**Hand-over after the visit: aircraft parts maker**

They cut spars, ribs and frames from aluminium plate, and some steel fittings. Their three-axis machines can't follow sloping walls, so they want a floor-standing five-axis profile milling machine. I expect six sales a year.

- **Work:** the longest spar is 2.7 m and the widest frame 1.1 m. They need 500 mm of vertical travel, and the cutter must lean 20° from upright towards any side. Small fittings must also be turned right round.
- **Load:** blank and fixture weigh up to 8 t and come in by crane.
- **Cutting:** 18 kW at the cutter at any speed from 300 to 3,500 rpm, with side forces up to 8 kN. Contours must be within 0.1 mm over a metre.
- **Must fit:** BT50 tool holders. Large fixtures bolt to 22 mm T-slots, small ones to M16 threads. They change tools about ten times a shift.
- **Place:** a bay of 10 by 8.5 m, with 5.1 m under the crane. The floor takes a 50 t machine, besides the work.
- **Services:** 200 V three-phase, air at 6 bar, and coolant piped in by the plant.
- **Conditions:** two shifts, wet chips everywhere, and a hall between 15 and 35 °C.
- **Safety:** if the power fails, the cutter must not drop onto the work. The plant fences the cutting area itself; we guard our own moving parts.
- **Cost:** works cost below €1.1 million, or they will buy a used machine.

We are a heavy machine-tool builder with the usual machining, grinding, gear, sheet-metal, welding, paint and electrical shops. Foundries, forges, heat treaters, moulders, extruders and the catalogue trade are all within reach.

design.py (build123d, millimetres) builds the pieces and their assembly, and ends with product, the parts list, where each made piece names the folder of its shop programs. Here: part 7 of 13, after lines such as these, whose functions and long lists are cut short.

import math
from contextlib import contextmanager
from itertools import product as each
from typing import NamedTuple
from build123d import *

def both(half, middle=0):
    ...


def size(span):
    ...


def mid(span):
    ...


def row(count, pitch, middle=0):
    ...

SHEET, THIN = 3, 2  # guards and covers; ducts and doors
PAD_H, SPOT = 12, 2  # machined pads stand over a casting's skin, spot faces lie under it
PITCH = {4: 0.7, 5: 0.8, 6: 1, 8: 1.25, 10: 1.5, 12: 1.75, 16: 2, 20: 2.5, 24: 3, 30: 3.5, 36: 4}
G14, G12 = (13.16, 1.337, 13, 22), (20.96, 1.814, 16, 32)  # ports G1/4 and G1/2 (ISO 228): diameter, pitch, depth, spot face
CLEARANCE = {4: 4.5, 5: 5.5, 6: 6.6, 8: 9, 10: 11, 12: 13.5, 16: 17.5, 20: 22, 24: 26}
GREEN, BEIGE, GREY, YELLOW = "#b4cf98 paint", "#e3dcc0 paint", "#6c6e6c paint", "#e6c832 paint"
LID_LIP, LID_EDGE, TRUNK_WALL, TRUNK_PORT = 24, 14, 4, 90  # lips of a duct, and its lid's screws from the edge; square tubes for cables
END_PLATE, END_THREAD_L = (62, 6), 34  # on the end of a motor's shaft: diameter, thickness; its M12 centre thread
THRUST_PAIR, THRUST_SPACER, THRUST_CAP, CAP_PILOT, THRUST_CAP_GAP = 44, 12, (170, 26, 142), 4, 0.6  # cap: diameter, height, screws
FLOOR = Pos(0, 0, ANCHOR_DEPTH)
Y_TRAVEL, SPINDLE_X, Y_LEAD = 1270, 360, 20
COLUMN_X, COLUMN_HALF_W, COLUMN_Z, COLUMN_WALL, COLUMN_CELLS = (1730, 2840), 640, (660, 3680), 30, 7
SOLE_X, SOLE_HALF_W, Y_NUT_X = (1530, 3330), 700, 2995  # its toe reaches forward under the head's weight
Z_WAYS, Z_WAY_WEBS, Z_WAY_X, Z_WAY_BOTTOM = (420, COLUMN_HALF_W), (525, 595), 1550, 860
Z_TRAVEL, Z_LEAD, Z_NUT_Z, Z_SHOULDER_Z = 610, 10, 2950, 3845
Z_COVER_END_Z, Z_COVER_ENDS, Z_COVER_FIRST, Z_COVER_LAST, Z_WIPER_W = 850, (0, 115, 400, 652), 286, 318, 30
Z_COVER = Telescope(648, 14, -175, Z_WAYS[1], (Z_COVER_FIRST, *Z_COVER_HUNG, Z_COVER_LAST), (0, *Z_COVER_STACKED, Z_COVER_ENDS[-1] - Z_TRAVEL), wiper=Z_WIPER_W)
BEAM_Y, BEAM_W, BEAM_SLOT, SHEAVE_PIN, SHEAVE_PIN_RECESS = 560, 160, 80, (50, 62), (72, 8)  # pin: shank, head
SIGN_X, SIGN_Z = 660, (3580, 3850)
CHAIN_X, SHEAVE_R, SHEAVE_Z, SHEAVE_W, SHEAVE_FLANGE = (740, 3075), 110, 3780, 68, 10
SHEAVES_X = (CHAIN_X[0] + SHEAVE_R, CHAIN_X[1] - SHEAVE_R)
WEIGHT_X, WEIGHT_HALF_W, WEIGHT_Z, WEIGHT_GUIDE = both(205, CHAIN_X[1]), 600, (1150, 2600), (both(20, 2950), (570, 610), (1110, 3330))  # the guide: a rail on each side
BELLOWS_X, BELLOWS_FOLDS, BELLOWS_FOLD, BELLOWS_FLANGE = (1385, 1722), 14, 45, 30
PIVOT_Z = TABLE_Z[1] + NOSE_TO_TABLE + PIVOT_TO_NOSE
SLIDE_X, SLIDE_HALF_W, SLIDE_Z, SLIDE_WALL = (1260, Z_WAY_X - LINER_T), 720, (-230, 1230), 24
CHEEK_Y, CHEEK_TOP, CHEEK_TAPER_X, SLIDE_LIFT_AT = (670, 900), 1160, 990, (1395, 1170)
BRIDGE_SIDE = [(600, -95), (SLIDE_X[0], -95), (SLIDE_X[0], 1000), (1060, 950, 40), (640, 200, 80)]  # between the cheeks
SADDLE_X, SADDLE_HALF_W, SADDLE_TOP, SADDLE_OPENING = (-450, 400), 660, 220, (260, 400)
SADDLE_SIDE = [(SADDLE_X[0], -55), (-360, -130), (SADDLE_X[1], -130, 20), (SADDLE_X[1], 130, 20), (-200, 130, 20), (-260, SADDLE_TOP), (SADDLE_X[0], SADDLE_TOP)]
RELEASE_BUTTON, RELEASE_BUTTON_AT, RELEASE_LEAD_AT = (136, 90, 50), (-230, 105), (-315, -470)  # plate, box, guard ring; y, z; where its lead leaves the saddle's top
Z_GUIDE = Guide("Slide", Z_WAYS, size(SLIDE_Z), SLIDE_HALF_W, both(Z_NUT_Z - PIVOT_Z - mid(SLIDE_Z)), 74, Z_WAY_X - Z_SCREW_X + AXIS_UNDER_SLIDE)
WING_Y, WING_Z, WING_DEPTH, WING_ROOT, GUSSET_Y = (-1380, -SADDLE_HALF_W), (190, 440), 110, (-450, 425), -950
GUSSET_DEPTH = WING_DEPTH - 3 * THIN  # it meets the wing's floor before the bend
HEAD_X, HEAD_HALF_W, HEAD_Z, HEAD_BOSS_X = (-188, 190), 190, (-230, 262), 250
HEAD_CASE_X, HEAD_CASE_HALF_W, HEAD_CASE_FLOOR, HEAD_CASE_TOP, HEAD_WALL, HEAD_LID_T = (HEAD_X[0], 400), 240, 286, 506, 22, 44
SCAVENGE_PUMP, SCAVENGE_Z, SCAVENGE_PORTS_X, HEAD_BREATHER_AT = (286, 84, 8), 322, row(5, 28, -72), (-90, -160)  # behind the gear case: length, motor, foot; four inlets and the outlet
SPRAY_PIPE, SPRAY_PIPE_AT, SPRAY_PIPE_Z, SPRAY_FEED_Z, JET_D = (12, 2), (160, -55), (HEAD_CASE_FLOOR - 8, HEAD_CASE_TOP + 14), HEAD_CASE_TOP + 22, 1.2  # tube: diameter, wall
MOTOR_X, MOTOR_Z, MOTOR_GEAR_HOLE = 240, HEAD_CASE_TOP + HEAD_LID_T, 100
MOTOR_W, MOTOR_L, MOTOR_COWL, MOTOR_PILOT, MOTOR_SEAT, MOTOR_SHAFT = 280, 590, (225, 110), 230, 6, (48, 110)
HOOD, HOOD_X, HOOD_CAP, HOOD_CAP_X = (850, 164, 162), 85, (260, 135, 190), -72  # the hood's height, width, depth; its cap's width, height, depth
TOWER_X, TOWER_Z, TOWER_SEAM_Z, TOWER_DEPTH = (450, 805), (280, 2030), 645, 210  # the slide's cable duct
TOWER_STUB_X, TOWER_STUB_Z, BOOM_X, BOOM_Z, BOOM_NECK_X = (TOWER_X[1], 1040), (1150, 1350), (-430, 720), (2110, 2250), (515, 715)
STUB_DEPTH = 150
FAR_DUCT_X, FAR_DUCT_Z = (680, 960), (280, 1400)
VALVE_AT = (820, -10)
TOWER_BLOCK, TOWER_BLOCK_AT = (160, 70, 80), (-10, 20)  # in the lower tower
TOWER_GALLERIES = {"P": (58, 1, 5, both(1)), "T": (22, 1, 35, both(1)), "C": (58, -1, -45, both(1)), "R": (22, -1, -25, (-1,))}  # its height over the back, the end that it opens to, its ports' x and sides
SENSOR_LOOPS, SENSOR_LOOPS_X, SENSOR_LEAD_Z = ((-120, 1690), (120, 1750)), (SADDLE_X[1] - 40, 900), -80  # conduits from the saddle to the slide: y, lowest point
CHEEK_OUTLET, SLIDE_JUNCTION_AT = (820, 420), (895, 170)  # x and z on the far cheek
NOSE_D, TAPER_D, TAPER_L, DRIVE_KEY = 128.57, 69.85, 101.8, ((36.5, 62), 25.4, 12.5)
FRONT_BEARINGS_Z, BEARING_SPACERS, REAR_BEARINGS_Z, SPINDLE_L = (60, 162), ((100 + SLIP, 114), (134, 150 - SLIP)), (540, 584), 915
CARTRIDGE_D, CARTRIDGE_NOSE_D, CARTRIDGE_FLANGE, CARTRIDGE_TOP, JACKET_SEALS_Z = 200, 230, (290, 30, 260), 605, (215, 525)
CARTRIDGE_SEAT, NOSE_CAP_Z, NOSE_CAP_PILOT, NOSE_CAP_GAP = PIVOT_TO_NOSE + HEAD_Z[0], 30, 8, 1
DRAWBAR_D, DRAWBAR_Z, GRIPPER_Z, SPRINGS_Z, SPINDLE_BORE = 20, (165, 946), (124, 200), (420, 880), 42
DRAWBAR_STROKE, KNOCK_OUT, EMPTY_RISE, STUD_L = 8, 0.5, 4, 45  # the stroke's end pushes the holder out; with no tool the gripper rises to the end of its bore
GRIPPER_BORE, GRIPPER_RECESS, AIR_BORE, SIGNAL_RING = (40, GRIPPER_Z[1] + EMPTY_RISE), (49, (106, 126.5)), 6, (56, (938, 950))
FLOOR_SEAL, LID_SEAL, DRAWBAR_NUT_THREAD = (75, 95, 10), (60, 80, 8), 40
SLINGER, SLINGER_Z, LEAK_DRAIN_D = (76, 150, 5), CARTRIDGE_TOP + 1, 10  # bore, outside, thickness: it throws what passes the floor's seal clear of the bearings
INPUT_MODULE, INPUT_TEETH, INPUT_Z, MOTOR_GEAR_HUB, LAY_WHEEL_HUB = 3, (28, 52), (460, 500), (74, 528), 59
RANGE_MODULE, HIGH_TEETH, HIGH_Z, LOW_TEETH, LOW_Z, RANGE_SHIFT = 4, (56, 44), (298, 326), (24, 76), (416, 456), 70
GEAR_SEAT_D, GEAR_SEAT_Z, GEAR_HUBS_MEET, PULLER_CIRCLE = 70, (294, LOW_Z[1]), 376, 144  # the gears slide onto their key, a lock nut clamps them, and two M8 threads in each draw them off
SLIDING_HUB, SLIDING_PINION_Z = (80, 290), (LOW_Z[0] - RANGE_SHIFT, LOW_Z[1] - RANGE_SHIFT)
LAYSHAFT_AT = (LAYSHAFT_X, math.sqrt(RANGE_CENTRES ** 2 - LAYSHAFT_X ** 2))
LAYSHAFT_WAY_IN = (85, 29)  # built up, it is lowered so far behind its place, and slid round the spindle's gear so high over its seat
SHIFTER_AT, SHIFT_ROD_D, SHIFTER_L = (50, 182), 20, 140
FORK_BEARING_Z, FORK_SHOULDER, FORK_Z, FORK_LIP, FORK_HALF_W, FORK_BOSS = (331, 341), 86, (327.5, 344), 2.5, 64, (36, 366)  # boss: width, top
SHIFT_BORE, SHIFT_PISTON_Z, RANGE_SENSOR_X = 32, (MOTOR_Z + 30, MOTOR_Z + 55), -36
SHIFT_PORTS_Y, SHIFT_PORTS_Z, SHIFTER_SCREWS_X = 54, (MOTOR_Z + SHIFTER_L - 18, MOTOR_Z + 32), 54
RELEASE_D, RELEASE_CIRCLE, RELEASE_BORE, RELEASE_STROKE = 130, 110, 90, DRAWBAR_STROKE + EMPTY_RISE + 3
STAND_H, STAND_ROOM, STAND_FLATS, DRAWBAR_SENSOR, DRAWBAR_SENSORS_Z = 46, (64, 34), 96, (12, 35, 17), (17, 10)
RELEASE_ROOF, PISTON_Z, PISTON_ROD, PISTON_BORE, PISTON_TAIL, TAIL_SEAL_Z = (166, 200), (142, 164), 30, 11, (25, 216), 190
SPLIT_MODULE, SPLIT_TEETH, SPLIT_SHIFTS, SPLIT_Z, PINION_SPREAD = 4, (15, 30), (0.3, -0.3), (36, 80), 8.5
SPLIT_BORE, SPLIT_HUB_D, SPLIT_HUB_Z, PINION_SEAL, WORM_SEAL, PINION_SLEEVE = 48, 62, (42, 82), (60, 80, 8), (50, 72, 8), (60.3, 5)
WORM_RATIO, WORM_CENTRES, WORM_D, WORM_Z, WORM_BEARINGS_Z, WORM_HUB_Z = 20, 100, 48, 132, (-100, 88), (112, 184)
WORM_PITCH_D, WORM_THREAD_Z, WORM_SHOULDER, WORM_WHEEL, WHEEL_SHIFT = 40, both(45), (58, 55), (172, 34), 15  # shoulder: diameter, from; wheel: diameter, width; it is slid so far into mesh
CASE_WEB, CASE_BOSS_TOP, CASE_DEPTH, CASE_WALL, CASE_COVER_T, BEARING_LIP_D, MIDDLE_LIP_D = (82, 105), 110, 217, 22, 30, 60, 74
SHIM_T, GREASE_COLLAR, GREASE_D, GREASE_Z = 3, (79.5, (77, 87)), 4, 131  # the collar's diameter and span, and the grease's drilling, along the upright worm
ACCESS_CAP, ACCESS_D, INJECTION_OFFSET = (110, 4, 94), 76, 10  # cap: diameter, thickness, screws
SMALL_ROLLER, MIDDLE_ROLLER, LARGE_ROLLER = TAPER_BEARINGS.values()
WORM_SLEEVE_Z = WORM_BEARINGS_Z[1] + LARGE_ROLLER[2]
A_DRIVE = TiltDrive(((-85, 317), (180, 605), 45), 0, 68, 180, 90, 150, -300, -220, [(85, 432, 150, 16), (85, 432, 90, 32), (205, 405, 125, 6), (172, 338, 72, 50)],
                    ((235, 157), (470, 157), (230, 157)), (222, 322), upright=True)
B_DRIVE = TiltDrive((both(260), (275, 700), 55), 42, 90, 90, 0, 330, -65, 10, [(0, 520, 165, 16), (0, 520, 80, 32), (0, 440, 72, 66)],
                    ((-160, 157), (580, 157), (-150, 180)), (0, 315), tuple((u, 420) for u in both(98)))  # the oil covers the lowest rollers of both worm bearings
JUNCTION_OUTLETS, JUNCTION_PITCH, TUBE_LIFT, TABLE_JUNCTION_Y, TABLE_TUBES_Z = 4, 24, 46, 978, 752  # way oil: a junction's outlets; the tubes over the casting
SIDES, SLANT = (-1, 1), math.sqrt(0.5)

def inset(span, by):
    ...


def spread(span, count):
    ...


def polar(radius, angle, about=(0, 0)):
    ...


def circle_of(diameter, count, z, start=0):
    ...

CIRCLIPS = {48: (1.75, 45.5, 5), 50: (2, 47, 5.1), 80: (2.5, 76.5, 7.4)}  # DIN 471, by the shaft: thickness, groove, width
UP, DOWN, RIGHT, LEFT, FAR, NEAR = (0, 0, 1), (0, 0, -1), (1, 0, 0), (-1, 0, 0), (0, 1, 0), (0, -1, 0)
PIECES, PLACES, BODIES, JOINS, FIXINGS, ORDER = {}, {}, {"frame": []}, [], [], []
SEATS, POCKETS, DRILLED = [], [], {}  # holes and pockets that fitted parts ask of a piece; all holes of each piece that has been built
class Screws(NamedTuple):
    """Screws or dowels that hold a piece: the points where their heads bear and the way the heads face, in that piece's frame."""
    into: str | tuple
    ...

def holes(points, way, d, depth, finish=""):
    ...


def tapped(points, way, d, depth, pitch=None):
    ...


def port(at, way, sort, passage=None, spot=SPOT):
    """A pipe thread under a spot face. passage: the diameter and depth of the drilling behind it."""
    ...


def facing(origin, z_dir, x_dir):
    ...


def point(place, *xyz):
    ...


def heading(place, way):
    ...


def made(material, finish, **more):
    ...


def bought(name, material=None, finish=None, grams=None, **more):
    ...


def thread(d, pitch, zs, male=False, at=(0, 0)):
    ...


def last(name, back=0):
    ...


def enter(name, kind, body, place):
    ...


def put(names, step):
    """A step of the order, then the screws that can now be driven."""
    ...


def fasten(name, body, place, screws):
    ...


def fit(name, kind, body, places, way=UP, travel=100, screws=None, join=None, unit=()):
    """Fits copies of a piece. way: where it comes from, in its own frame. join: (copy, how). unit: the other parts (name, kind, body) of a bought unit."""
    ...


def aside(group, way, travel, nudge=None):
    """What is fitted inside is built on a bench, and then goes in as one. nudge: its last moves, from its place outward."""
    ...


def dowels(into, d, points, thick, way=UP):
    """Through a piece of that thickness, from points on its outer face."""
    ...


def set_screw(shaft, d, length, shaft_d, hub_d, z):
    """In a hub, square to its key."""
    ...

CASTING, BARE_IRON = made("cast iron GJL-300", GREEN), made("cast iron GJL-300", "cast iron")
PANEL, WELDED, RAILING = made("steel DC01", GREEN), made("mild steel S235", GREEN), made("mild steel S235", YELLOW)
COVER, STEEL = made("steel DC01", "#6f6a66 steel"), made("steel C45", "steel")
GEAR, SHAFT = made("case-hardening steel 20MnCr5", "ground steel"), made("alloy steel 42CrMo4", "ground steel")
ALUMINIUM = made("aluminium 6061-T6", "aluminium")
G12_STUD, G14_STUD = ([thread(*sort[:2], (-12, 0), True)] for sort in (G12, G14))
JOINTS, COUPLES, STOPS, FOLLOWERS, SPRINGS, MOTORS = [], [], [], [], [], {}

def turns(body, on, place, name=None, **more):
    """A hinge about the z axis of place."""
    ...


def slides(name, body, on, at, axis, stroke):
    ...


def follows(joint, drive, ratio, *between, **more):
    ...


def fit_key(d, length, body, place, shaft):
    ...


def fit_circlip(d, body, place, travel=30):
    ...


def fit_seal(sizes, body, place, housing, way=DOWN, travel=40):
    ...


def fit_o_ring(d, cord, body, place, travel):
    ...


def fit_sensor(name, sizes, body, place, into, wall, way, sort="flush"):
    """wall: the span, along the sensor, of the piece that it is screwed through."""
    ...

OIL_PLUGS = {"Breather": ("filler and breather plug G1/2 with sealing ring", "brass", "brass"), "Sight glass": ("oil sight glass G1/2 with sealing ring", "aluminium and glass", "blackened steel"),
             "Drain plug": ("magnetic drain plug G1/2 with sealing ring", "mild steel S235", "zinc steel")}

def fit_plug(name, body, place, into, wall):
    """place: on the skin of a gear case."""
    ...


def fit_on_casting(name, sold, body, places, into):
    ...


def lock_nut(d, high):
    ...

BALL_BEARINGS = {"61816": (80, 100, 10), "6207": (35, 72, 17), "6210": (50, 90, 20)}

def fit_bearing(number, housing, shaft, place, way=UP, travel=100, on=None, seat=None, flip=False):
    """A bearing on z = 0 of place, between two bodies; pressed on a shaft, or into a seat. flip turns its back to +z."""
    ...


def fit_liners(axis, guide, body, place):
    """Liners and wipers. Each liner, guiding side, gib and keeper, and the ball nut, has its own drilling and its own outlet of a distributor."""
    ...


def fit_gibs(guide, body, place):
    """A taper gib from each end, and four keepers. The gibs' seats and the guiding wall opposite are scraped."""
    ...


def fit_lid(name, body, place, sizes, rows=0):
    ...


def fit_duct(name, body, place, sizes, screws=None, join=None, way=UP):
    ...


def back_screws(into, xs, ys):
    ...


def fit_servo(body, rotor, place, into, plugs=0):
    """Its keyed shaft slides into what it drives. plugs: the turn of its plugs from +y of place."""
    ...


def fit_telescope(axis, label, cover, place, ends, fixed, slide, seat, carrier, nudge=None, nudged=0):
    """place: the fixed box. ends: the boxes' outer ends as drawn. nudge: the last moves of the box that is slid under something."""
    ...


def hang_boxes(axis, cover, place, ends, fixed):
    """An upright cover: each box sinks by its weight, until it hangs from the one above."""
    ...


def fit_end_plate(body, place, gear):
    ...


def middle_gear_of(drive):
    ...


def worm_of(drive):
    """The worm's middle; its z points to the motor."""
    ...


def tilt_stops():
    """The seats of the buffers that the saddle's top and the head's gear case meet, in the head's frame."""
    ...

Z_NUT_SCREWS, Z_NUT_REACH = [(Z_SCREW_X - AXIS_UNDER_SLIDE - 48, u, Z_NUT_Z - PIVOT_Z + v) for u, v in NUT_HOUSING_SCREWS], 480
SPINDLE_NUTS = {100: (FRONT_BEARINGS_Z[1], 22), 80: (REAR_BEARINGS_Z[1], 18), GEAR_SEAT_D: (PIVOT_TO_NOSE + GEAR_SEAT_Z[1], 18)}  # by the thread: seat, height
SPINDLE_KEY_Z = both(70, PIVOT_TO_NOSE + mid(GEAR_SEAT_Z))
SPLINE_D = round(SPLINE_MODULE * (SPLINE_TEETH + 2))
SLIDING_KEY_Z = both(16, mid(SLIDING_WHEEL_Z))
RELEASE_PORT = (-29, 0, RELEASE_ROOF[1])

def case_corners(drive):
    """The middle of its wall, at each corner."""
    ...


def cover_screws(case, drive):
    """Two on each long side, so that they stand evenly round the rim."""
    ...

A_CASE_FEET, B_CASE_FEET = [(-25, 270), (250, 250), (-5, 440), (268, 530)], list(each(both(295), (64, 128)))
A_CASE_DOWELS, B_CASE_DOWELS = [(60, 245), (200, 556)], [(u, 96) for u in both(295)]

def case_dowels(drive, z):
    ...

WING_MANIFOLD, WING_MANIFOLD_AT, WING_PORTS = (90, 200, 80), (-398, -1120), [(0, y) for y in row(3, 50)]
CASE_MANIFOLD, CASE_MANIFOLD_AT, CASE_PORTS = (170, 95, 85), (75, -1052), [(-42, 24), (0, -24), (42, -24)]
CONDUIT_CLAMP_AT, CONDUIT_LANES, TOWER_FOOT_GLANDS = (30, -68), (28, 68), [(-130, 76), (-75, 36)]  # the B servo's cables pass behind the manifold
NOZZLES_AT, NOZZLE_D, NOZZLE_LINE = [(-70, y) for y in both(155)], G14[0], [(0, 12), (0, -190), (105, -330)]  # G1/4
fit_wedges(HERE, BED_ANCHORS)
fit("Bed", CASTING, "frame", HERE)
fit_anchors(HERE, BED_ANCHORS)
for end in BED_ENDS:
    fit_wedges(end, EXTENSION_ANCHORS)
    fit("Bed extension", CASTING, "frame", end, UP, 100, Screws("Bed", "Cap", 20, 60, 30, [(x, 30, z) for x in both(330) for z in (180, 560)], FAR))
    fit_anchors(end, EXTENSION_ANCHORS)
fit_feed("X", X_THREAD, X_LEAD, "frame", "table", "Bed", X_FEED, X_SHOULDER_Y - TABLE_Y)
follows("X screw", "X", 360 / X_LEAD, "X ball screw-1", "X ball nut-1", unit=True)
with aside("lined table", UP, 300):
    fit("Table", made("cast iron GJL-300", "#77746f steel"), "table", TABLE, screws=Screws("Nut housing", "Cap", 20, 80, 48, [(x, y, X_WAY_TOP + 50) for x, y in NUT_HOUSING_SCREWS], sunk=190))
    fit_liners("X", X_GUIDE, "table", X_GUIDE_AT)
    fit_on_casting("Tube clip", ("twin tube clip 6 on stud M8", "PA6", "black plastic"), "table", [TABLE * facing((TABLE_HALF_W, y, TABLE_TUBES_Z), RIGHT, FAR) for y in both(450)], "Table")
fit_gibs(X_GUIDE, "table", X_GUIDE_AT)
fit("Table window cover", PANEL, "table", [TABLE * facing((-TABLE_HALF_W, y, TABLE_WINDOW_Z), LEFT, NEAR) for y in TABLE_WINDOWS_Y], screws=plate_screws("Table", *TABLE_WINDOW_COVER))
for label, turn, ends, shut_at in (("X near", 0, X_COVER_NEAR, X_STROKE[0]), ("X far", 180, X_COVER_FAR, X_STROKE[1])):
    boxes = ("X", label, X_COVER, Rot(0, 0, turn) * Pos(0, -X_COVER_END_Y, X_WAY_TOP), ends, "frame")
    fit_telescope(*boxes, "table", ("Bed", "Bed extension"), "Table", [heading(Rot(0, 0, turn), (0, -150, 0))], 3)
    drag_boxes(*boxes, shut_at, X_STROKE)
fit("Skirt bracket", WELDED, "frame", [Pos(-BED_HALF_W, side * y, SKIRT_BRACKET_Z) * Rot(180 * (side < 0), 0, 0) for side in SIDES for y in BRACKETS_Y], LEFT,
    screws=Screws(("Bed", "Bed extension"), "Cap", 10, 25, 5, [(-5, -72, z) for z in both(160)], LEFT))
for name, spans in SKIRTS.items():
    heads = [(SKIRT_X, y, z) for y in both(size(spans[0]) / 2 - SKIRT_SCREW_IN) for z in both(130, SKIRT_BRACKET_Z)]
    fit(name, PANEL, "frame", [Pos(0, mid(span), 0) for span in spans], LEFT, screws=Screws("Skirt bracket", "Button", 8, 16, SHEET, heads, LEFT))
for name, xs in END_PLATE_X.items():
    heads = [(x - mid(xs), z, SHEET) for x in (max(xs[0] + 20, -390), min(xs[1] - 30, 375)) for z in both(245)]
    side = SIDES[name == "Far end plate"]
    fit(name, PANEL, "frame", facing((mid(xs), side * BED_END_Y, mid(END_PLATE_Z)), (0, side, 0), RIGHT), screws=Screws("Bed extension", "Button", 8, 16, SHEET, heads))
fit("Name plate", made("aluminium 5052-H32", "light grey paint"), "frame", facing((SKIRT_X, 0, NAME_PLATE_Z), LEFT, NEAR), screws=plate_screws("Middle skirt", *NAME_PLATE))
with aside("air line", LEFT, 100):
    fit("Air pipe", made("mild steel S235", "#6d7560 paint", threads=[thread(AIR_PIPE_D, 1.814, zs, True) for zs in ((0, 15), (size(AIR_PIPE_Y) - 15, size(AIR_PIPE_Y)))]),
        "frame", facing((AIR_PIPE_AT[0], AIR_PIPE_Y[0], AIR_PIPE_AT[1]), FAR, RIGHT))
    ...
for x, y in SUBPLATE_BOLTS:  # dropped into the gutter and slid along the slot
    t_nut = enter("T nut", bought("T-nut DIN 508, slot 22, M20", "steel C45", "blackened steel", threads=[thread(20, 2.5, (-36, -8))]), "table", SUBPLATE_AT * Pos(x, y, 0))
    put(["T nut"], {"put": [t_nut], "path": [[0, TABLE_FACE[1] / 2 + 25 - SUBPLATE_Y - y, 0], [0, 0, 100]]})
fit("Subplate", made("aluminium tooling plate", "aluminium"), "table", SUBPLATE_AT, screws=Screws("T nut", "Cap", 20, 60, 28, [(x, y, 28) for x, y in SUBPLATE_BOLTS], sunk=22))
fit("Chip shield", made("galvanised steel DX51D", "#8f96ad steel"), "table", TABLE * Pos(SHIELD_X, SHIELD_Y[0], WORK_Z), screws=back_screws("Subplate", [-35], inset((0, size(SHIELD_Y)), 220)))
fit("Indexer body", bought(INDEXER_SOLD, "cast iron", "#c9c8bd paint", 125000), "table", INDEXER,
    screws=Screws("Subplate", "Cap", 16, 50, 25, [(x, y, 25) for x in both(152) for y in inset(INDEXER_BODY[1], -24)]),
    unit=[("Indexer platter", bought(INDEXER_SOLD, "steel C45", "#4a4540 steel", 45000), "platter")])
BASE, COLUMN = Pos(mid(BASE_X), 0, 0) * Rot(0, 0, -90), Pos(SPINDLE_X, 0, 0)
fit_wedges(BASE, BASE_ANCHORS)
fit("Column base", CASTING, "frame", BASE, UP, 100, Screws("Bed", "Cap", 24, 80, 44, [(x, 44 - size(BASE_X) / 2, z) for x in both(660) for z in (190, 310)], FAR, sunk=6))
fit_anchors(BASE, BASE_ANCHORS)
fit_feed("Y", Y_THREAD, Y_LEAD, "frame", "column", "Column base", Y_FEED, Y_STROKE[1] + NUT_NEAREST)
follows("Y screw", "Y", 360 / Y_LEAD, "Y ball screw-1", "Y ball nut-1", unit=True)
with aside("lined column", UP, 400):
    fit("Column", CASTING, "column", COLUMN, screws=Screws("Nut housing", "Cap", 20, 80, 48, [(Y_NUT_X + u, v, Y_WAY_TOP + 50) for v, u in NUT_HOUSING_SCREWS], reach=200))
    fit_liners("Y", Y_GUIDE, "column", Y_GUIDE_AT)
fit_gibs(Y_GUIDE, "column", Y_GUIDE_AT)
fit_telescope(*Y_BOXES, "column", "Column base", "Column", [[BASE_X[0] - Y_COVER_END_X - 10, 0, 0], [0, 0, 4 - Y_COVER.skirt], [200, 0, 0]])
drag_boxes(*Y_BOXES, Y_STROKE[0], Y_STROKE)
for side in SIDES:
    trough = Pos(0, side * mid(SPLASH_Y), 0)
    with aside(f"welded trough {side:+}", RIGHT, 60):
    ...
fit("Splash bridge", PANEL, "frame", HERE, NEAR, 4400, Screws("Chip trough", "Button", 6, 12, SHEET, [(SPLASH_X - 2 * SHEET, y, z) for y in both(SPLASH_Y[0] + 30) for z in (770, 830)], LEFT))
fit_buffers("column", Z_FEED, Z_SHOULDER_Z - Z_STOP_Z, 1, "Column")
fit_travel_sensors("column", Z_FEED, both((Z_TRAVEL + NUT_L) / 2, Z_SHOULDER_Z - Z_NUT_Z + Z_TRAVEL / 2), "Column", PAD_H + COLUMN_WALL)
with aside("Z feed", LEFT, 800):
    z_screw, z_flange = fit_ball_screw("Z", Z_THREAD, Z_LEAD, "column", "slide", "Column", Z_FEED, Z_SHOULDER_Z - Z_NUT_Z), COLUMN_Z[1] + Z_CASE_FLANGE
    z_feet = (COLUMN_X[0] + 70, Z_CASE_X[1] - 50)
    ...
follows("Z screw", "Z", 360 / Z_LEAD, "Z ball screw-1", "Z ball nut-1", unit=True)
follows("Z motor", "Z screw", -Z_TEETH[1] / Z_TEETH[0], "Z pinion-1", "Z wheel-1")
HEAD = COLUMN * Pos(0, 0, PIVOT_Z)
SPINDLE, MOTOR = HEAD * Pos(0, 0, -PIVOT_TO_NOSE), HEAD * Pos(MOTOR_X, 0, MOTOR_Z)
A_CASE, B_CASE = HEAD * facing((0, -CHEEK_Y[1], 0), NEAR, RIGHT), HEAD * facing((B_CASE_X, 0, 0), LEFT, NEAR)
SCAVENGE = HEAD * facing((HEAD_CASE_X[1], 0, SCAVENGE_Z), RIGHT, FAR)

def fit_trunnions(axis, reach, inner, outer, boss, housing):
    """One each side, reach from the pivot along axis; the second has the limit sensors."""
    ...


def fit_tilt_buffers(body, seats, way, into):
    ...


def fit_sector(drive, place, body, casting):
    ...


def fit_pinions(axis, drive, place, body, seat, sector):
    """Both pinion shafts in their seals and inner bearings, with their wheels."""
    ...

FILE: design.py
def fit_tilt_case(axis, drive, place, body, screws):
    """The case with its worm set and motor, built aside and pushed over the pinion shafts."""
    middle, rotor, axle, worm = f"{axis} worm wheel", f"{axis} motor", place * Pos(*middle_gear_of(drive), 0) * Rot(0, 0, drive.bearing), place * worm_of(drive)
    sold, case = f"worm gearbox set, ground and matched to 0.02 backlash, module 4, 2 starts right hand, 40 teeth, centres {WORM_CENTRES}, splined wheel, worm shaft to drawing", f"{axis} gear case"
    (far, near), (us, vs, _), (breather, glass, drain) = WORM_BEARINGS_Z, drive.outline, drive.plugs
    with aside(f"{axis} worm case", heading(place, UP), 200):
        fit(case, CASTING, body, place, screws=screws)
        for name, at, way in zip(OIL_PLUGS, ((breather[0], vs[1], breather[1]), (us[0], *glass), (drain[0], vs[0], drain[1])), (FAR, LEFT, NEAR)):
            fit_plug(name, body, place * facing(at, way, UP), case, CASE_WALL)
        with aside(f"{axis} worm", heading(worm, UP), drive.motor_reach + 120):
            fit(f"{axis} worm", bought(sold, "case-hardening steel 16MnCr5", "ground steel"), rotor, worm)
            fit_bearing("32008", body, rotor, worm * Pos(0, 0, far), DOWN, on=last(f"{axis} worm"))
            fit_bearing("33210", body, rotor, worm * Pos(0, 0, near), travel=drive.motor_reach, on=last(f"{axis} worm"), flip=True)
        with aside(f"{axis} sealed sleeve", heading(worm, UP), drive.motor_reach):
            fit(f"{axis} worm sleeve", STEEL, body, worm)
            fit_seal(WORM_SEAL, body, worm * facing((0, 0, WORM_SLEEVE_Z + 4 + WORM_SEAL[2]), DOWN, RIGHT), last(f"{axis} worm sleeve"), UP)
            fit_o_ring(LARGE_ROLLER[1], 2, body, worm * Pos(0, 0, WORM_SLEEVE_Z + 18), drive.motor_reach)
        fit_bearing("33110", body, middle, axle * Pos(0, 0, WORM_HUB_Z[0] - MIDDLE_ROLLER[2]), travel=150)
        wheel = enter("Worm wheel", bought(sold, "bronze CuSn12", "bronze"), middle, axle)  # set down beside the worm and slid into mesh; then its shaft is pressed in from behind
        put([], {"put": [wheel], "path": [heading(place, (*polar(-WHEEL_SHIFT, drive.worm_side), 0)), heading(place, (0, 0, 150))]})
        fit("Middle shaft", GEAR, middle, axle, DOWN, 220, join=[(last("Bearing 33110 inner"), "press"), (wheel, "press")])
        fit_bearing("32008", body, middle, axle * Pos(0, 0, WORM_HUB_Z[1]), on=last("Middle shaft"), flip=True)
        fit("Bearing shim", STEEL, body, axle * Pos(0, 0, WORM_HUB_Z[1] + SMALL_ROLLER[2]))
        MOTORS[axis] = fit_servo(body, rotor, worm * Pos(0, 0, drive.motor_reach) * Rot(180, 0, 0), case, -90)
    top, cover, (_, cap_t, circle) = CASE_DEPTH + CASE_COVER_T, f"{axis} case cover", ACCESS_CAP
    fit(cover, CASTING, body, place, screws=[cover_screws(case, drive), dowels(case, 10, case_dowels(drive, top), CASE_COVER_T)])
    fit("Access cap", WELDED, body, [place * Pos(*at, top - cap_t) for at in drive.windows], screws=Screws(cover, "Button", 6, 12, cap_t, circle_of(circle, 4, cap_t)))
    if drive.upright:
        nipple = worm * facing((top - WORM_Z, 0, GREASE_Z), RIGHT, UP)
        SEATS.extend([(cover, nipple, tapped((0, 0, 0), DOWN, 6, 11) + holes((0, 0, 0), DOWN, GREASE_D, CASE_COVER_T)),
                      (case, nipple, holes((0, 0, -CASE_COVER_T), DOWN, GREASE_D, CASE_DEPTH - WORM_Z - LARGE_ROLLER[1] / 2 + 1))])
        fit("Grease nipple", bought("grease nipple DIN 71412 A, M6", "steel", "zinc steel", threads=[thread(6, PITCH[6], (-6, 0), True)]), body, nipple, travel=15)
    turns(middle, body, axle)
    turns(rotor, body, worm)
    follows(middle, f"{axis} pinion 1", -SPLIT_TEETH[1] / SPLIT_TEETH[0], last("Middle shaft"), last("Split wheel", 1))
    follows(rotor, middle, WORM_RATIO, last(f"{axis} worm"), wheel, unit=True)


DRAWBAR_THREADS = ((DRAWBAR_Z[0], GRIPPER_Z[1] + 5), (DRAWBAR_Z[1] - 50, DRAWBAR_Z[1]))


def fit_spindle():
    fit("Spindle", {**GEAR, "threads": [thread(d, 2, (z + 2, z + high + 4), True) for d, (z, high) in SPINDLE_NUTS.items()]}, "spindle", SPINDLE)
    fit("Drive key", SHAFT, "spindle", [SPINDLE * Rot(0, 0, turn) for turn in (0, 180)], DOWN, screws=Screws("Spindle", "Cap", 10, 25, 14, [(mid(DRIVE_KEY[0]), 0, 11 - DRIVE_KEY[2])], DOWN, sunk=11))

    def bearing(number, z, flip):
        fit_bearing(number, "head", "spindle", SPINDLE * Pos(0, 0, z), travel=SPINDLE_L, on="Spindle-1", flip=flip)

    bearing("7020", FRONT_BEARINGS_Z[0], False)  # its spacers are ground as a pair: their difference is the preload
    fit_spindle_nut(100)
    bearing("7016", REAR_BEARINGS_Z[0], True)
    bearing("7016", mid(REAR_BEARINGS_Z), False)
    fit_spindle_nut(80)
    _, t, circle = CARTRIDGE_FLANGE
    fit("Spindle cartridge", STEEL, "head", SPINDLE, travel=SPINDLE_L, screws=Screws("Head housing", "Cap", 12, 35, t - 13, circle_of(circle, 6, CARTRIDGE_SEAT - t + 13), DOWN, sunk=13))
    for z in JACKET_SEALS_Z:
        fit_o_ring(CARTRIDGE_D, 4, "head", SPINDLE * Pos(0, 0, z), SPINDLE_L)
    fit("Slinger", STEEL, "spindle", SPINDLE * Pos(0, 0, SLINGER_Z), travel=SPINDLE_L, join=("Spindle-1", "press"))
    fit("Nose cap", STEEL, "head", SPINDLE, DOWN, screws=Screws("Spindle cartridge", "Cap", 10, 35, FRONT_BEARINGS_Z[0] - NOSE_CAP_PILOT - NOSE_CAP_Z - 11, circle_of(190, 6, NOSE_CAP_Z + 11), DOWN, sunk=11))  # crosswise to 15 N m, with thread locker
    with aside("drawbar", DOWN, DRAWBAR_Z[1] + 50):
        fit("Drawbar", {**SHAFT, "threads": [thread(DRAWBAR_D, 1.5, zs, True) for zs in DRAWBAR_THREADS]}, "drawbar", SPINDLE)
        fit("Gripper", bought("four-finger gripper for pull stud BT50, 45 degrees, with locking patch", "spring steel", "blackened steel", threads=[thread(DRAWBAR_D, 1.5, (DRAWBAR_Z[0], GRIPPER_Z[1]))]), "drawbar", SPINDLE, DOWN)
    fit("Disc spring stack", bought("stack of disc springs 40 x 20.4 x 2.5, in threes, 20 kN", "spring steel", "blackened steel"), "spindle", SPINDLE * Pos(0, 0, SPRINGS_Z[0]), travel=650)
    ring, zs = SIGNAL_RING
    fit("Drawbar nut", made("alloy steel 42CrMo4", "steel", threads=[thread(DRAWBAR_D, 1.5, (zs[1] - DRAWBAR_NUT_THREAD, zs[1]))]), "drawbar", SPINDLE, screws=set_screw("Drawbar nut", 6, 12, DRAWBAR_D, ring, zs[0] + 5))


def fit_spindle_nut(d):
    z, high = SPINDLE_NUTS[d]
    fit(f"Lock nut M{d}", lock_nut(d, high), "spindle", SPINDLE * Pos(0, 0, z), travel=SPINDLE_L)


def fit_spindle_gears():
    lay = HEAD * Pos(*LAYSHAFT_AT, 0)
    fit_seal(FLOOR_SEAL, "head", HEAD * Pos(0, 0, HEAD_CASE_FLOOR - FLOOR_SEAL[2]), "Head housing-1", UP, 320)
    fit_key(GEAR_SEAT_D, round(size(SPINDLE_KEY_Z)), "spindle", SPINDLE * Pos(0, 0, mid(SPINDLE_KEY_Z)), "Spindle-1")
    fit("Spindle pinion", SHAFT, "spindle", HEAD, travel=300)
    fit("Spindle gear", GEAR, "spindle", HEAD, travel=220)
    fit_spindle_nut(GEAR_SEAT_D)
    with aside("layshaft", UP, 350, [[0, 0, LAYSHAFT_WAY_IN[1]], [LAYSHAFT_WAY_IN[0], 0, 0]]):  # both its bearings are pressed on at the bench
        fit("Layshaft", GEAR, "layshaft", lay)
        fit_bearing("6207", "head", "layshaft", lay * Pos(0, 0, HEAD_CASE_FLOOR - BALL_BEARINGS["6207"][2]), DOWN, on="Layshaft-1")
        with aside("sliding pair", UP, 260):
            fit("Sliding pinion", GEAR, "sliding pair", lay)
            fit_bearing("61816", "shifter", "sliding pair", lay * Pos(0, 0, FORK_BEARING_Z[0]), DOWN, on="Sliding pinion-1")
            fit_key(SLIDING_HUB[0], round(size(SLIDING_KEY_Z)), "sliding pair", lay * Pos(0, 0, mid(SLIDING_KEY_Z)), "Sliding pinion-1")
            fit("Sliding wheel", SHAFT, "sliding pair", lay, DOWN, join=("Sliding pinion-1", "press"))
            fit_circlip(SLIDING_HUB[0], "sliding pair", lay * facing((0, 0, HIGH_Z[0]), DOWN, RIGHT))
        fit_circlip(SPLINE_D, "layshaft", lay * Pos(0, 0, INPUT_Z[0] - CIRCLIPS[SPLINE_D][0]), 100)
        fit("Lay wheel", GEAR, "layshaft", lay)
        fit_bearing("6207", "head", "layshaft", lay * Pos(0, 0, HEAD_CASE_TOP), on="Layshaft-1")
        fit("Shift fork", STEEL, "shifter", HEAD * facing((*SHIFTER_AT, 0), UP, Vector(LAYSHAFT_AT) - Vector(SHIFTER_AT)), LEFT)
    turns("layshaft", "head", lay * Pos(0, 0, HEAD_CASE_FLOOR))
    slides("range", "shifter", "head", point(HEAD, *SHIFTER_AT, MOTOR_Z), UP, (0, RANGE_SHIFT))
    turns("sliding pair", "shifter", lay * Pos(0, 0, FORK_BEARING_Z[0]))
    follows("sliding pair", "spindle", -HIGH_TEETH[1] / HIGH_TEETH[0], "Sliding wheel-1", "Spindle pinion-1")  # at the top of the shift, the sliding pinion drives the spindle gear instead
    follows("layshaft", "sliding pair", 1, "Layshaft-1", "Sliding pinion-1")  # by its spline


def fit_range_shifter():
    place, sold = HEAD * Pos(*SHIFTER_AT, 0), f"hydraulic cylinder {SHIFT_BORE}/{SHIFT_ROD_D} x {RANGE_SHIFT}, 70 bar, front flange, extended rod, stainless barrel, magnet piston with two band-mounted switches 24 V, twin pilot check valve"
    fit("Shift cylinder", bought(sold, "stainless steel 304", "steel", 2200), "head", place, travel=260, screws=Screws("Head lid", "Cap", 10, 35, 15, [(x, 0, MOTOR_Z + 15) for x in both(SHIFTER_SCREWS_X)]),
        unit=[("Shift rod", bought(sold, "steel C45", "chrome", 800, threads=[thread(16, 2, (FORK_BOSS[1] - 26, FORK_BOSS[1]), True)]), "shifter")])
    STOPS.extend({"joint": "range", "at": at, "between": ["Shift rod-1", "Shift cylinder-1"]} for at in (0, RANGE_SHIFT))


def fit_tool_release():
    place, spring_z = HEAD * Pos(0, 0, MOTOR_Z), (STAND_H + CAP_PILOT, PISTON_Z[0])
    with aside("tool release", UP, 60):
        fit("Release stand", made("steel C45", "blackened steel"), "head", place)
        for side, z in zip(SIDES, DRAWBAR_SENSORS_Z):  # the first alone sees the ring: tool held; both: released; neither: empty
            face = SIGNAL_RING[0] / 2 + 1
            fit_sensor("Head sensor", DRAWBAR_SENSOR, "head", place * facing((0, side * face, z), (0, -side, 0), RIGHT), "Release stand", (face - STAND_FLATS / 2, -1), DOWN, "pressure-proof")
        fit("Return spring", made("spring steel", "blackened steel"), "head", place * Pos(0, 0, spring_z[0]))
        fit("Release piston", SHAFT, "release piston", place)
        for d, cord, z in ((RELEASE_BORE, 4, mid(PISTON_Z)), (PISTON_TAIL[0], 2, TAIL_SEAL_Z)):
            fit_o_ring(d, cord, "release piston", place * Pos(0, 0, z), 80)
        fit("Release cylinder", made("steel C45", "blackened steel"), "head", place, travel=130, screws=Screws("Head lid", "Cap", 10, 220, RELEASE_ROOF[1], circle_of(RELEASE_CIRCLE, 4, RELEASE_ROOF[1], 45)))
    fit("Release valve", bought("three-way poppet valve on a banjo G1/4, 24 V", "steel", "blackened steel", 900, threads=[thread(*G14[:2], (-11, 0), True)]), "head", place * Pos(*RELEASE_PORT), travel=30)
    slides("release", "release piston", "head", point(place, 0, 0, PISTON_Z[0]), DOWN, (0, RELEASE_STROKE))
    slides("drawbar", "drawbar", "spindle", point(SPINDLE, 0, 0, SPRINGS_Z[1]), DOWN, (0, DRAWBAR_STROKE))
    FOLLOWERS.append({"joint": "drawbar", "between": ["Drawbar nut-1", "Release piston-1"], "toward": -1})
    STOPS.extend({"joint": "release", "at": at, "between": ["Release piston-1", stop]} for at, stop in ((0, "Release cylinder-1"), (RELEASE_STROKE, "Release stand-1")))
    for copy, frame, bodies, zs in (("Return spring-1", place, ("head", "release piston"), spring_z), ("Disc spring stack-1", SPINDLE, ("spindle", "drawbar"), SPRINGS_Z)):
        SPRINGS.append({"copy": copy, **{end: [body, point(FLOOR * frame, 0, 0, z)] for end, body, z in zip(("from", "to"), bodies, zs)}})


def fit_spindle_head():
    fit("Head housing", CASTING, "head", HEAD)
    sector, rim = fit_sector(B_DRIVE, B_CASE, "head", "Head housing"), both(HEAD_CASE_HALF_W - HEAD_WALL / 2)
    with aside("spindle unit", DOWN, 1000):
        fit_spindle()
    fit_spindle_gears()
    with aside("sealed lid", UP, 300):
        fit("Head lid", CASTING, "head", HEAD, screws=[
            Screws("Head housing", "Cap", 10, 35, 17, [(x, y, HEAD_CASE_TOP + 17) for x in spread(inset(HEAD_CASE_X, 60), 3) for y in rim], sunk=HEAD_LID_T - 17),
            dowels("Head housing", 10, [(x, y, MOTOR_Z) for x, y in zip(inset(HEAD_CASE_X, 130), rim)], HEAD_LID_T)])
        fit_seal(LID_SEAL, "head", HEAD * facing((0, 0, HEAD_CASE_TOP + LID_SEAL[2]), DOWN, RIGHT), "Head lid-1", UP)
        fit("Spray pipe", made("mild steel S235", "steel"), "head", HEAD * Pos(*SPRAY_PIPE_AT, 0), DOWN, 30, join=("Head lid-1", "glue"))
        fit_plug("Breather", "head", HEAD * Pos(*HEAD_BREATHER_AT, MOTOR_Z), "Head lid", HEAD_LID_T)
    fit("Scavenge pump", bought("four-section gerotor suction pump, 4 x 6 l/min at 5 bar, with check valves and motor 200 V 200 W", "cast iron and copper", "grey paint", 7500), "head", SCAVENGE, travel=40,
        screws=Screws("Head housing", "Cap", 8, 20, SCAVENGE_PUMP[2], [(x, 0, SCAVENGE_PUMP[2]) for x in both(SCAVENGE_PUMP[0] / 2 + 11)]))
    fit_range_shifter()
    fit_tool_release()
    sold = "AC spindle motor, flange 280, 22 kW, 1500 to 6000 rpm, 200 V, with fan and encoder"
    with aside("spindle motor", UP, 200):
        fit("Spindle motor", bought(sold, "steel and copper", GREEN, 135000), "head", MOTOR, screws=Screws("Head lid", "Cap", 16, 50, 22, [(x, y, 22) for x in both(122) for y in both(122)]),
            unit=[("Spindle motor shaft", bought(sold, "steel C45", "steel", 8600, threads=[thread(12, PITCH[12], (-MOTOR_SHAFT[1], END_THREAD_L - MOTOR_SHAFT[1]))]), "spindle motor")])
        fit("Motor gear", GEAR, "spindle motor", HEAD * Pos(MOTOR_X, 0, 0), DOWN, join=("Spindle motor shaft-1", "press"))
        fit_end_plate("spindle motor", MOTOR * facing((0, 0, -MOTOR_SHAFT[1]), DOWN, RIGHT), "Motor gear")
    follows("spindle motor", "layshaft", -INPUT_TEETH[1] / INPUT_TEETH[0], "Motor gear-1", "Lay wheel-1")
    with aside("hood", UP, 300):
        fit("Head hood", PANEL, "head", HOOD_AT, screws=Screws("Head lid", "Button", 8, 16, THIN, [(THIN - HOOD[0] / 2, y, z) for y in both(55) for z in (20, 144)], RIGHT, reach=RELEASE_ROOF[1] + 25, sideways=(0, 0, 200)))
        fit_duct("Hood cap", "head", HEAD * facing((HOOD_CAP_X, HOOD_CAP[2] / 2, MOTOR_Z + HOOD[0] + HOOD_CAP[1] / 2), NEAR, RIGHT), HOOD_CAP, join=("Head hood-1", "weld"), way=FAR)
    fit_lid("Head hood", "head", HOOD_AT, HOOD)
    return sector


def on_cheek(xs, zs, side=-1, out=0):
    return HEAD * facing((mid(xs), side * (CHEEK_Y[1] + out), mid(zs)), (0, side, 0), (-side, 0, 0))


def on_wing(ys, zs):
    return HEAD * facing((SADDLE_X[0] + WING_DEPTH, mid(ys), mid(zs)), LEFT, DOWN)


def in_wing(x, y):
    """A place on the wing's manifold, as y and z of the wing duct."""
    return mid(WING_Y) - WING_MANIFOLD_AT[1] - y, SADDLE_X[0] + WING_DEPTH - WING_MANIFOLD_AT[0] - x


HOOD_AT = HEAD * facing((HOOD_X, 0, MOTOR_Z + HOOD[0] / 2), LEFT, UP)
WING, WING_ROOT_SPANS = (size(WING_Z), size(WING_Y), WING_DEPTH + THIN), ((WING_Y[1], WING_ROOT[0]), (SADDLE_TOP, WING_ROOT[1]))

TOWER_PARTS = {  # spans in x and z, depth, and what it is welded to
    "Lower tower": (TOWER_X, (TOWER_Z[0], TOWER_SEAM_Z), TOWER_DEPTH, None),
    "Upper tower": (TOWER_X, (TOWER_SEAM_Z, TOWER_Z[1]), TOWER_DEPTH, "Lower tower"),
    "Tower stub": (TOWER_STUB_X, TOWER_STUB_Z, STUB_DEPTH, "Upper tower"),
    "Hose boom": (BOOM_X, BOOM_Z, TOWER_DEPTH, "Boom neck"),
}
DUCTS = {name: (size(xs), size(zs), depth) for name, (xs, zs, depth, _) in TOWER_PARTS.items()} | {"Far duct": (size(FAR_DUCT_X), size(FAR_DUCT_Z), TOWER_DEPTH)}
STUB_PORTS, BOOM_PORTS, HOOD_PORTS = [(-40, 100), (30, 100), (0, 42)], [(-470, 120), (-400, 100)], [(-85, 60), (-85, 130)]
TOWER_FOOT_PORTS, FAR_DUCT_PORTS, CROSSING = [(x, 160) for x in row(7, 38, 19)], [(x, TUBE_LIFT) for x in row(3, 50, 25)], (778, 1330)  # the last: x and z of a conduit from tower to far duct
MOTOR_LEADS_Z, HOOD_OUTLETS = 500, [(330, y) for y in row(3, 36)]

Z_GUIDE_AT = HEAD * facing((Z_WAY_X, 0, mid(SLIDE_Z)), LEFT, FAR)
with aside("head", LEFT, 1500):
    fit("Slide", CASTING, "slide", HEAD, screws=Screws("Nut housing", "Cap", 20, 80, 48, Z_NUT_SCREWS, LEFT, reach=Z_NUT_REACH))
    fit_liners("Z", Z_GUIDE, "slide", Z_GUIDE_AT)
    fit_tilt_buffers("slide", tilt_stops()[0], DOWN, "Slide")
    fit_pinions("A", A_DRIVE, A_CASE, "slide", "Slide-1", "Sector-1")
    fit_tilt_case("A", A_DRIVE, A_CASE, "slide", [Screws("Slide", "Cap", 16, 65, 41, [(*at, 41) for at in A_CASE_FEET], sunk=CASE_WEB[1] - 41, reach=40),
                                                dowels("Slide", 16, [(*at, CASE_WEB[1]) for at in A_CASE_DOWELS], CASE_WEB[1])._replace(reach=130)])
    with aside("swivel unit", heading(A_CASE, (*polar(-1, A_DRIVE.bearing), 0)), 2200):
        fit("Swivel saddle", CASTING, "saddle", HEAD)
        fit_sector(A_DRIVE, A_CASE, "saddle", "Swivel saddle")
        fit_tilt_buffers("saddle", tilt_stops()[1], UP, "Swivel saddle")
        with aside("spindle head", UP, 700):
            b_sector = fit_spindle_head()
        fit_trunnions(RIGHT, HEAD_BOSS_X, "head", "saddle", "Head housing", "Swivel saddle")
        with aside("B gearbox", UP, 300):
            fit("B bearing plate", CASTING, "saddle", B_CASE, screws=[Screws("B gear case", "Cap", 10, 35, B_DRIVE.back - 24, [(*at, 24) for at in case_corners(B_DRIVE)], DOWN, sunk=24),
                                                                     dowels("B gear case", 10, case_dowels(B_DRIVE, 0), B_DRIVE.back, DOWN)])
            fit_pinions("B", B_DRIVE, B_CASE, "saddle", "B bearing plate-1", b_sector)
            fit_tilt_case("B", B_DRIVE, B_CASE, "saddle", [Screws("Swivel saddle", "Cap", 20, 60, 30, [(u, SADDLE_TOP + 30, z) for u, z in B_CASE_FEET], FAR),
                                                           dowels("Swivel saddle", 16, [(u, SADDLE_TOP + 30, z) for u, z in B_CASE_DOWELS], 30, FAR)])
        with aside("wing", NEAR, 400):
            fit("Wing duct", PANEL, "saddle", on_wing(WING_Y, WING_Z), screws=Screws("Wing manifold", "Button", 8, 16, THIN, [(WING[0] / 2 - THIN, *in_wing(0, y)) for y in both(85)], LEFT, reach=30, sideways=(0, 0, 100)))
            fit("Wing root", PANEL, "saddle", on_wing(*WING_ROOT_SPANS), join=("Wing duct-1", "weld"),
                screws=Screws("Swivel saddle", "Button", 8, 16, THIN, [(size(WING_ROOT_SPANS[1]) / 2 - THIN, y, 50) for y in both(60)], LEFT, reach=30, sideways=(0, 0, 100)))
            fit("Wing gusset", PANEL, "saddle", HEAD * facing((SADDLE_X[0] + GUSSET_DEPTH, 0, 0), LEFT, NEAR), join=("Wing duct-1", "weld"),
                screws=Screws("Swivel saddle", "Button", 8, 16, THIN, [(SADDLE_HALF_W + THIN, v, 40) for v in (75, 150)], RIGHT))
        fit("Wing manifold", ALUMINIUM, "saddle", HEAD * Pos(*WING_MANIFOLD_AT, WING_Z[0]), DOWN)
        heads = [*each(both(600), (-25, 110)), *each((-1340, -860), inset(WING_Z, LID_EDGE)), (-490, WING_ROOT[1] - LID_EDGE)]
        fit("Saddle front", PANEL, "saddle", HEAD, LEFT, screws=Screws(("Swivel saddle", "Wing duct", "Wing root"), "Button", 5, 10, SHEET, [(SADDLE_X[0] - SHEET, y, z) for y, z in heads], LEFT))
        station = HEAD * facing((SADDLE_X[0] - SHEET, *RELEASE_BUTTON_AT), LEFT, NEAR)
        corners = [(*at, SHEET) for at in each(both(RELEASE_BUTTON[0] / 2 - 11), repeat=2)]
        SEATS.extend([("Saddle front", station, holes([(u, v, 0) for u, v, _ in corners], DOWN, 6.6, SHEET) + holes((0, 0, 0), DOWN, 10, SHEET)),
                      ("Swivel saddle", station, holes((0, 0, -SHEET), DOWN, 10, 32)), ("Swivel saddle", HEAD, holes((*RELEASE_LEAD_AT, SADDLE_TOP), DOWN, 10, 44))])
        fit("Release button", bought("push-button station with guard ring, IP67, 24 V", "aluminium", GREEN, 420), "saddle", station, screws=Screws("Swivel saddle", "Button", 6, 12, 2 * SHEET, corners))
    fit_trunnions(FAR, SADDLE_HALF_W, "saddle", "slide", "Swivel saddle", "Slide")
    with aside("slide manifold", DOWN, 100):
        fit("Slide manifold", made("aluminium 6061-T6", GREEN), "slide", HEAD * Pos(*CASE_MANIFOLD_AT, A_DRIVE.outline[1][0]),
            screws=Screws("A gear case", "Cap", 8, 20, 8, [(x, 0, -8) for x in both(72)], DOWN, sunk=CASE_MANIFOLD[2] - 8))
        fit_on_casting("Conduit clamp", ("twin conduit clamp 34 on stud M8", "PP", "dark grey plastic"), "slide",
                       PLACES["Slide manifold"][0] * facing((CONDUIT_CLAMP_AT[0], CASE_MANIFOLD[1] / 2, CONDUIT_CLAMP_AT[1]), FAR, RIGHT), "Slide manifold")
    fit("Solenoid valve", bought("double solenoid valve on subplate, size 10, 24 V", "cast iron and steel", "#6b6248 paint", 7000), "slide", on_cheek(VALVE_AT[:1] * 2, VALVE_AT[1:] * 2),
        screws=Screws("Slide", "Cap", 8, 20, 8, [(x, y, 8) for x, y in zip(both(59), both(46))], sunk=22))
fit_gibs(Z_GUIDE, "slide", Z_GUIDE_AT)
with aside("cable tower", NEAR, 300):
    for name, (xs, zs, depth, onto) in TOWER_PARTS.items():
        if onto == "Boom neck":
            fit(onto, WELDED, "slide", HEAD * Pos(mid(BOOM_NECK_X), -CHEEK_Y[1] - depth / 2, TOWER_Z[1]), join=("Upper tower-1", "weld"))
        held = {"Lower tower": back_screws("Slide", both(120), both(120)), "Upper tower": back_screws("Slide", (20, 120), [-DUCTS[name][1] / 2 + 300])}
        fit(name, PANEL, "slide", on_cheek(xs, zs, out=TOWER_DEPTH - depth), screws=held.get(name), join=onto and (last(onto), "weld"))
TOWER_OIL = PLACES["Lower tower"][0] * Pos(*TOWER_BLOCK_AT, THIN)
TOWER_OIL_SCREWS = [(side * 70, -side * 24) for side in SIDES]
SEATS.append(("Lower tower", TOWER_OIL, holes([(*at, 0) for at in TOWER_OIL_SCREWS], DOWN, CLEARANCE[8], THIN)))
fit("Tower block", ALUMINIUM, "slide", TOWER_OIL, travel=TOWER_DEPTH, screws=Screws("Slide", "Cap", 8, 20, 6 + THIN, [(*at, 6) for at in TOWER_OIL_SCREWS], sunk=TOWER_BLOCK[2] - 6))
fit("Flow regulator", bought("pressure-compensated flow regulator G1/4, 0.5 to 6 l/min", "steel", "zinc steel", threads=G14_STUD), "slide",
    [TOWER_OIL * facing((TOWER_GALLERIES["C"][2], side * TOWER_BLOCK[1] / 2, TOWER_GALLERIES["C"][0]), (0, side, 0), RIGHT) for side in SIDES], travel=20)
fit("Reducing valve", bought("pressure-reducing valve G1/4 with throttle, set to 10 bar", "steel", "zinc steel", threads=G14_STUD), "slide",  # the gears slide with 0.8 kN at most
    TOWER_OIL * facing((TOWER_GALLERIES["P"][2], -TOWER_BLOCK[1] / 2, TOWER_GALLERIES["P"][0]), NEAR, RIGHT), travel=20)
for y, _ in SENSOR_LOOPS:  # the way of the B sensors' cables, through saddle and slide
    SEATS.append(("Swivel saddle", HEAD, holes((SADDLE_X[1], y, SENSOR_LEAD_Z), LEFT, 12, SADDLE_X[1] - SENSOR_LOOPS_X[0])
                  + port((SENSOR_LOOPS_X[0], y, SADDLE_SIDE[1][1]), UP, G12, (16, SENSOR_LEAD_Z - SADDLE_SIDE[1][1] + 10))))
    SEATS.append(("Slide", HEAD * Pos(SENSOR_LOOPS_X[1], y, BRIDGE_SIDE[0][1]), holes((0, 0, 0), UP, G12[3], SPOT, "flat") + tapped((0, 0, SPOT), UP, G12[0], SLIDE_WALL - SPOT, G12[1])))
SEATS.append(("Slide", HEAD, holes((CHEEK_OUTLET[0], CHEEK_Y[1], CHEEK_OUTLET[1]), NEAR, 20, SLIDE_WALL + 6)))
for name in TOWER_PARTS:
    fit_lid(name, "slide", PLACES[name][0], DUCTS[name])
fit_duct("Far duct", "slide", on_cheek(FAR_DUCT_X, FAR_DUCT_Z, 1), DUCTS["Far duct"], back_screws("Slide", both(80), (-480, 200)))
fit("Coolant nozzle", bought("jointed coolant hose 1/4 with nozzle", "acetal (POM)", "#2f6fb0 plastic", threads=[thread(NOZZLE_D, 1.337, (0, 12), True)]), "head",
    [HEAD * facing((x, y, HEAD_Z[0]), UP, (-x, -y, 0)) for x, y in NOZZLES_AT], DOWN, 20)
with aside("tool", DOWN, 160):
    fit("Tool holder", bought("BT50 shrink-fit holder 32 x 165 with pull stud", "alloy steel 42CrMo4", "ground steel"), "drawbar", SPINDLE, join=("Gripper-1", "snap"))
    fit("End mill", bought("end mill 32 x 185, three flutes", "high-speed steel M2", "bright steel"), "drawbar", SPINDLE, DOWN, join=("Tool holder-1", "press"))


# ---- Assembly: counterweight and the covers of the column
Z_BOXES = (Z_COVER, COLUMN * facing((Z_WAY_X, 0, Z_COVER_END_Z), LEFT, NEAR), Z_COVER_ENDS, "column")
fit_telescope("Z", "Z", *Z_BOXES, "slide", "Column", "Slide")
hang_boxes("Z", *Z_BOXES)
BELLOWS = COLUMN * Pos(BELLOWS_X[0], 0, PIVOT_Z + SLIDE_Z[1])
fasten("Bellows", "slide", BELLOWS, Screws("Slide", "Button", 8, 16, SHEET, [(-BELLOWS_FLANGE / 2, y, SHEET) for y in row(3, 560)]))
fit("Bellows", bought("pleated way cover 1380 x 340 with steel end flanges, 14 folds, 360 to 1050 long", "rubber coated fabric", "black rubber", 9000, flexible=True), "column", BELLOWS, LEFT, 400,
    Screws("Z gear case", "Button", 8, 16, SHEET, [(-BELLOWS_FLANGE / 2, y, COLUMN_Z[1] - PIVOT_Z - SLIDE_Z[1] - SHEET) for y in row(3, 430)], DOWN))
WEIGHT_SIDES = [COLUMN * Pos(mid(WEIGHT_GUIDE[0]), 0, 0) * Rot(0, 0, turn) for turn in (0, 180)]
fit("Weight rail", made("phenolic laminate", "#6b4a2b plastic"), "column", [side * Pos(0, WEIGHT_GUIDE[1][0], 0) for side in WEIGHT_SIDES], UP, COLUMN_Z[1],
    Screws("Column", "Cap", 12, 45, size(WEIGHT_GUIDE[1]) - 13, [(0, 13, z) for z in spread(inset(WEIGHT_GUIDE[2], 300), 3)], NEAR, sunk=13))  # to 10 N m only, with thread locker
fit("Counterweight", made("cast iron", "dark grey paint"), "counterweight", COLUMN, UP, COLUMN_Z[1])
slides("balance", "counterweight", "column", (SPINDLE_X + CHAIN_X[1], 0, mid(WEIGHT_Z)), UP, (0, Z_TRAVEL))
ANCHOR = bought("adjustable anchor bolt M30 with lock nut, for leaf chain BL 1034", "alloy steel 42CrMo4", "blackened steel", threads=[thread(30, 3.5, (-55, 0), True)])
CHAIN_ENDS = (("slide", CHAIN_X[0], PIVOT_Z + CHEEK_TOP), ("counterweight", CHAIN_X[1], WEIGHT_Z[1]))
for side in SIDES:
    beam = COLUMN * Pos(0, side * BEAM_Y, 0)
    for body, x, z in CHAIN_ENDS:
        fit("Chain anchor", ANCHOR, body, beam * Pos(x, 0, z))
    with aside(f"top beam {side:+}", UP, 400):
        fit("Top beam", CASTING, "column", beam, screws=Screws("Column", "Cap", 20, 80, 48, [(x, y, COLUMN_Z[1] + 48) for x in (1900, 2760) for y in both(60)], sunk=207))
        for x in SHEAVES_X:
            axle, wheel = beam * facing((x, 0, SHEAVE_Z), (0, -side, 0), RIGHT), f"sheave {len(PLACES.get('Sheave', [])) + 1}"
            with aside(wheel, DOWN, 350):
                fit("Sheave", STEEL, wheel, axle)
                for turn in (0, 180):
                    fit_bearing("6210", wheel, "column", axle * Rot(turn, 0, 0) * Pos(0, 0, SHEAVE_W / 2 - 19), seat=last("Sheave"))
            fit("Sheave pin", SHAFT, "column", axle, UP, 200)
            fit_circlip(SHEAVE_PIN[0], "column", axle * facing((0, 0, SHEAVE_PIN_RECESS[1] - BEAM_W / 2), DOWN, RIGHT))
            turns(wheel, "column", axle)
COUPLES.append({"follows": "balance", "drive": "Z", "ratio": -1, "cable": True})
fit("Front board", WELDED, "column", COLUMN, LEFT, screws=Screws("Top beam", "Button", 8, 16, 4, [(SIGN_X, y, z) for y in both(BEAM_Y + 58) for z in inset(SIGN_Z, 40)], LEFT))
COLUMN_BACK = COLUMN * Pos(SOLE_X[1], 0, 0)
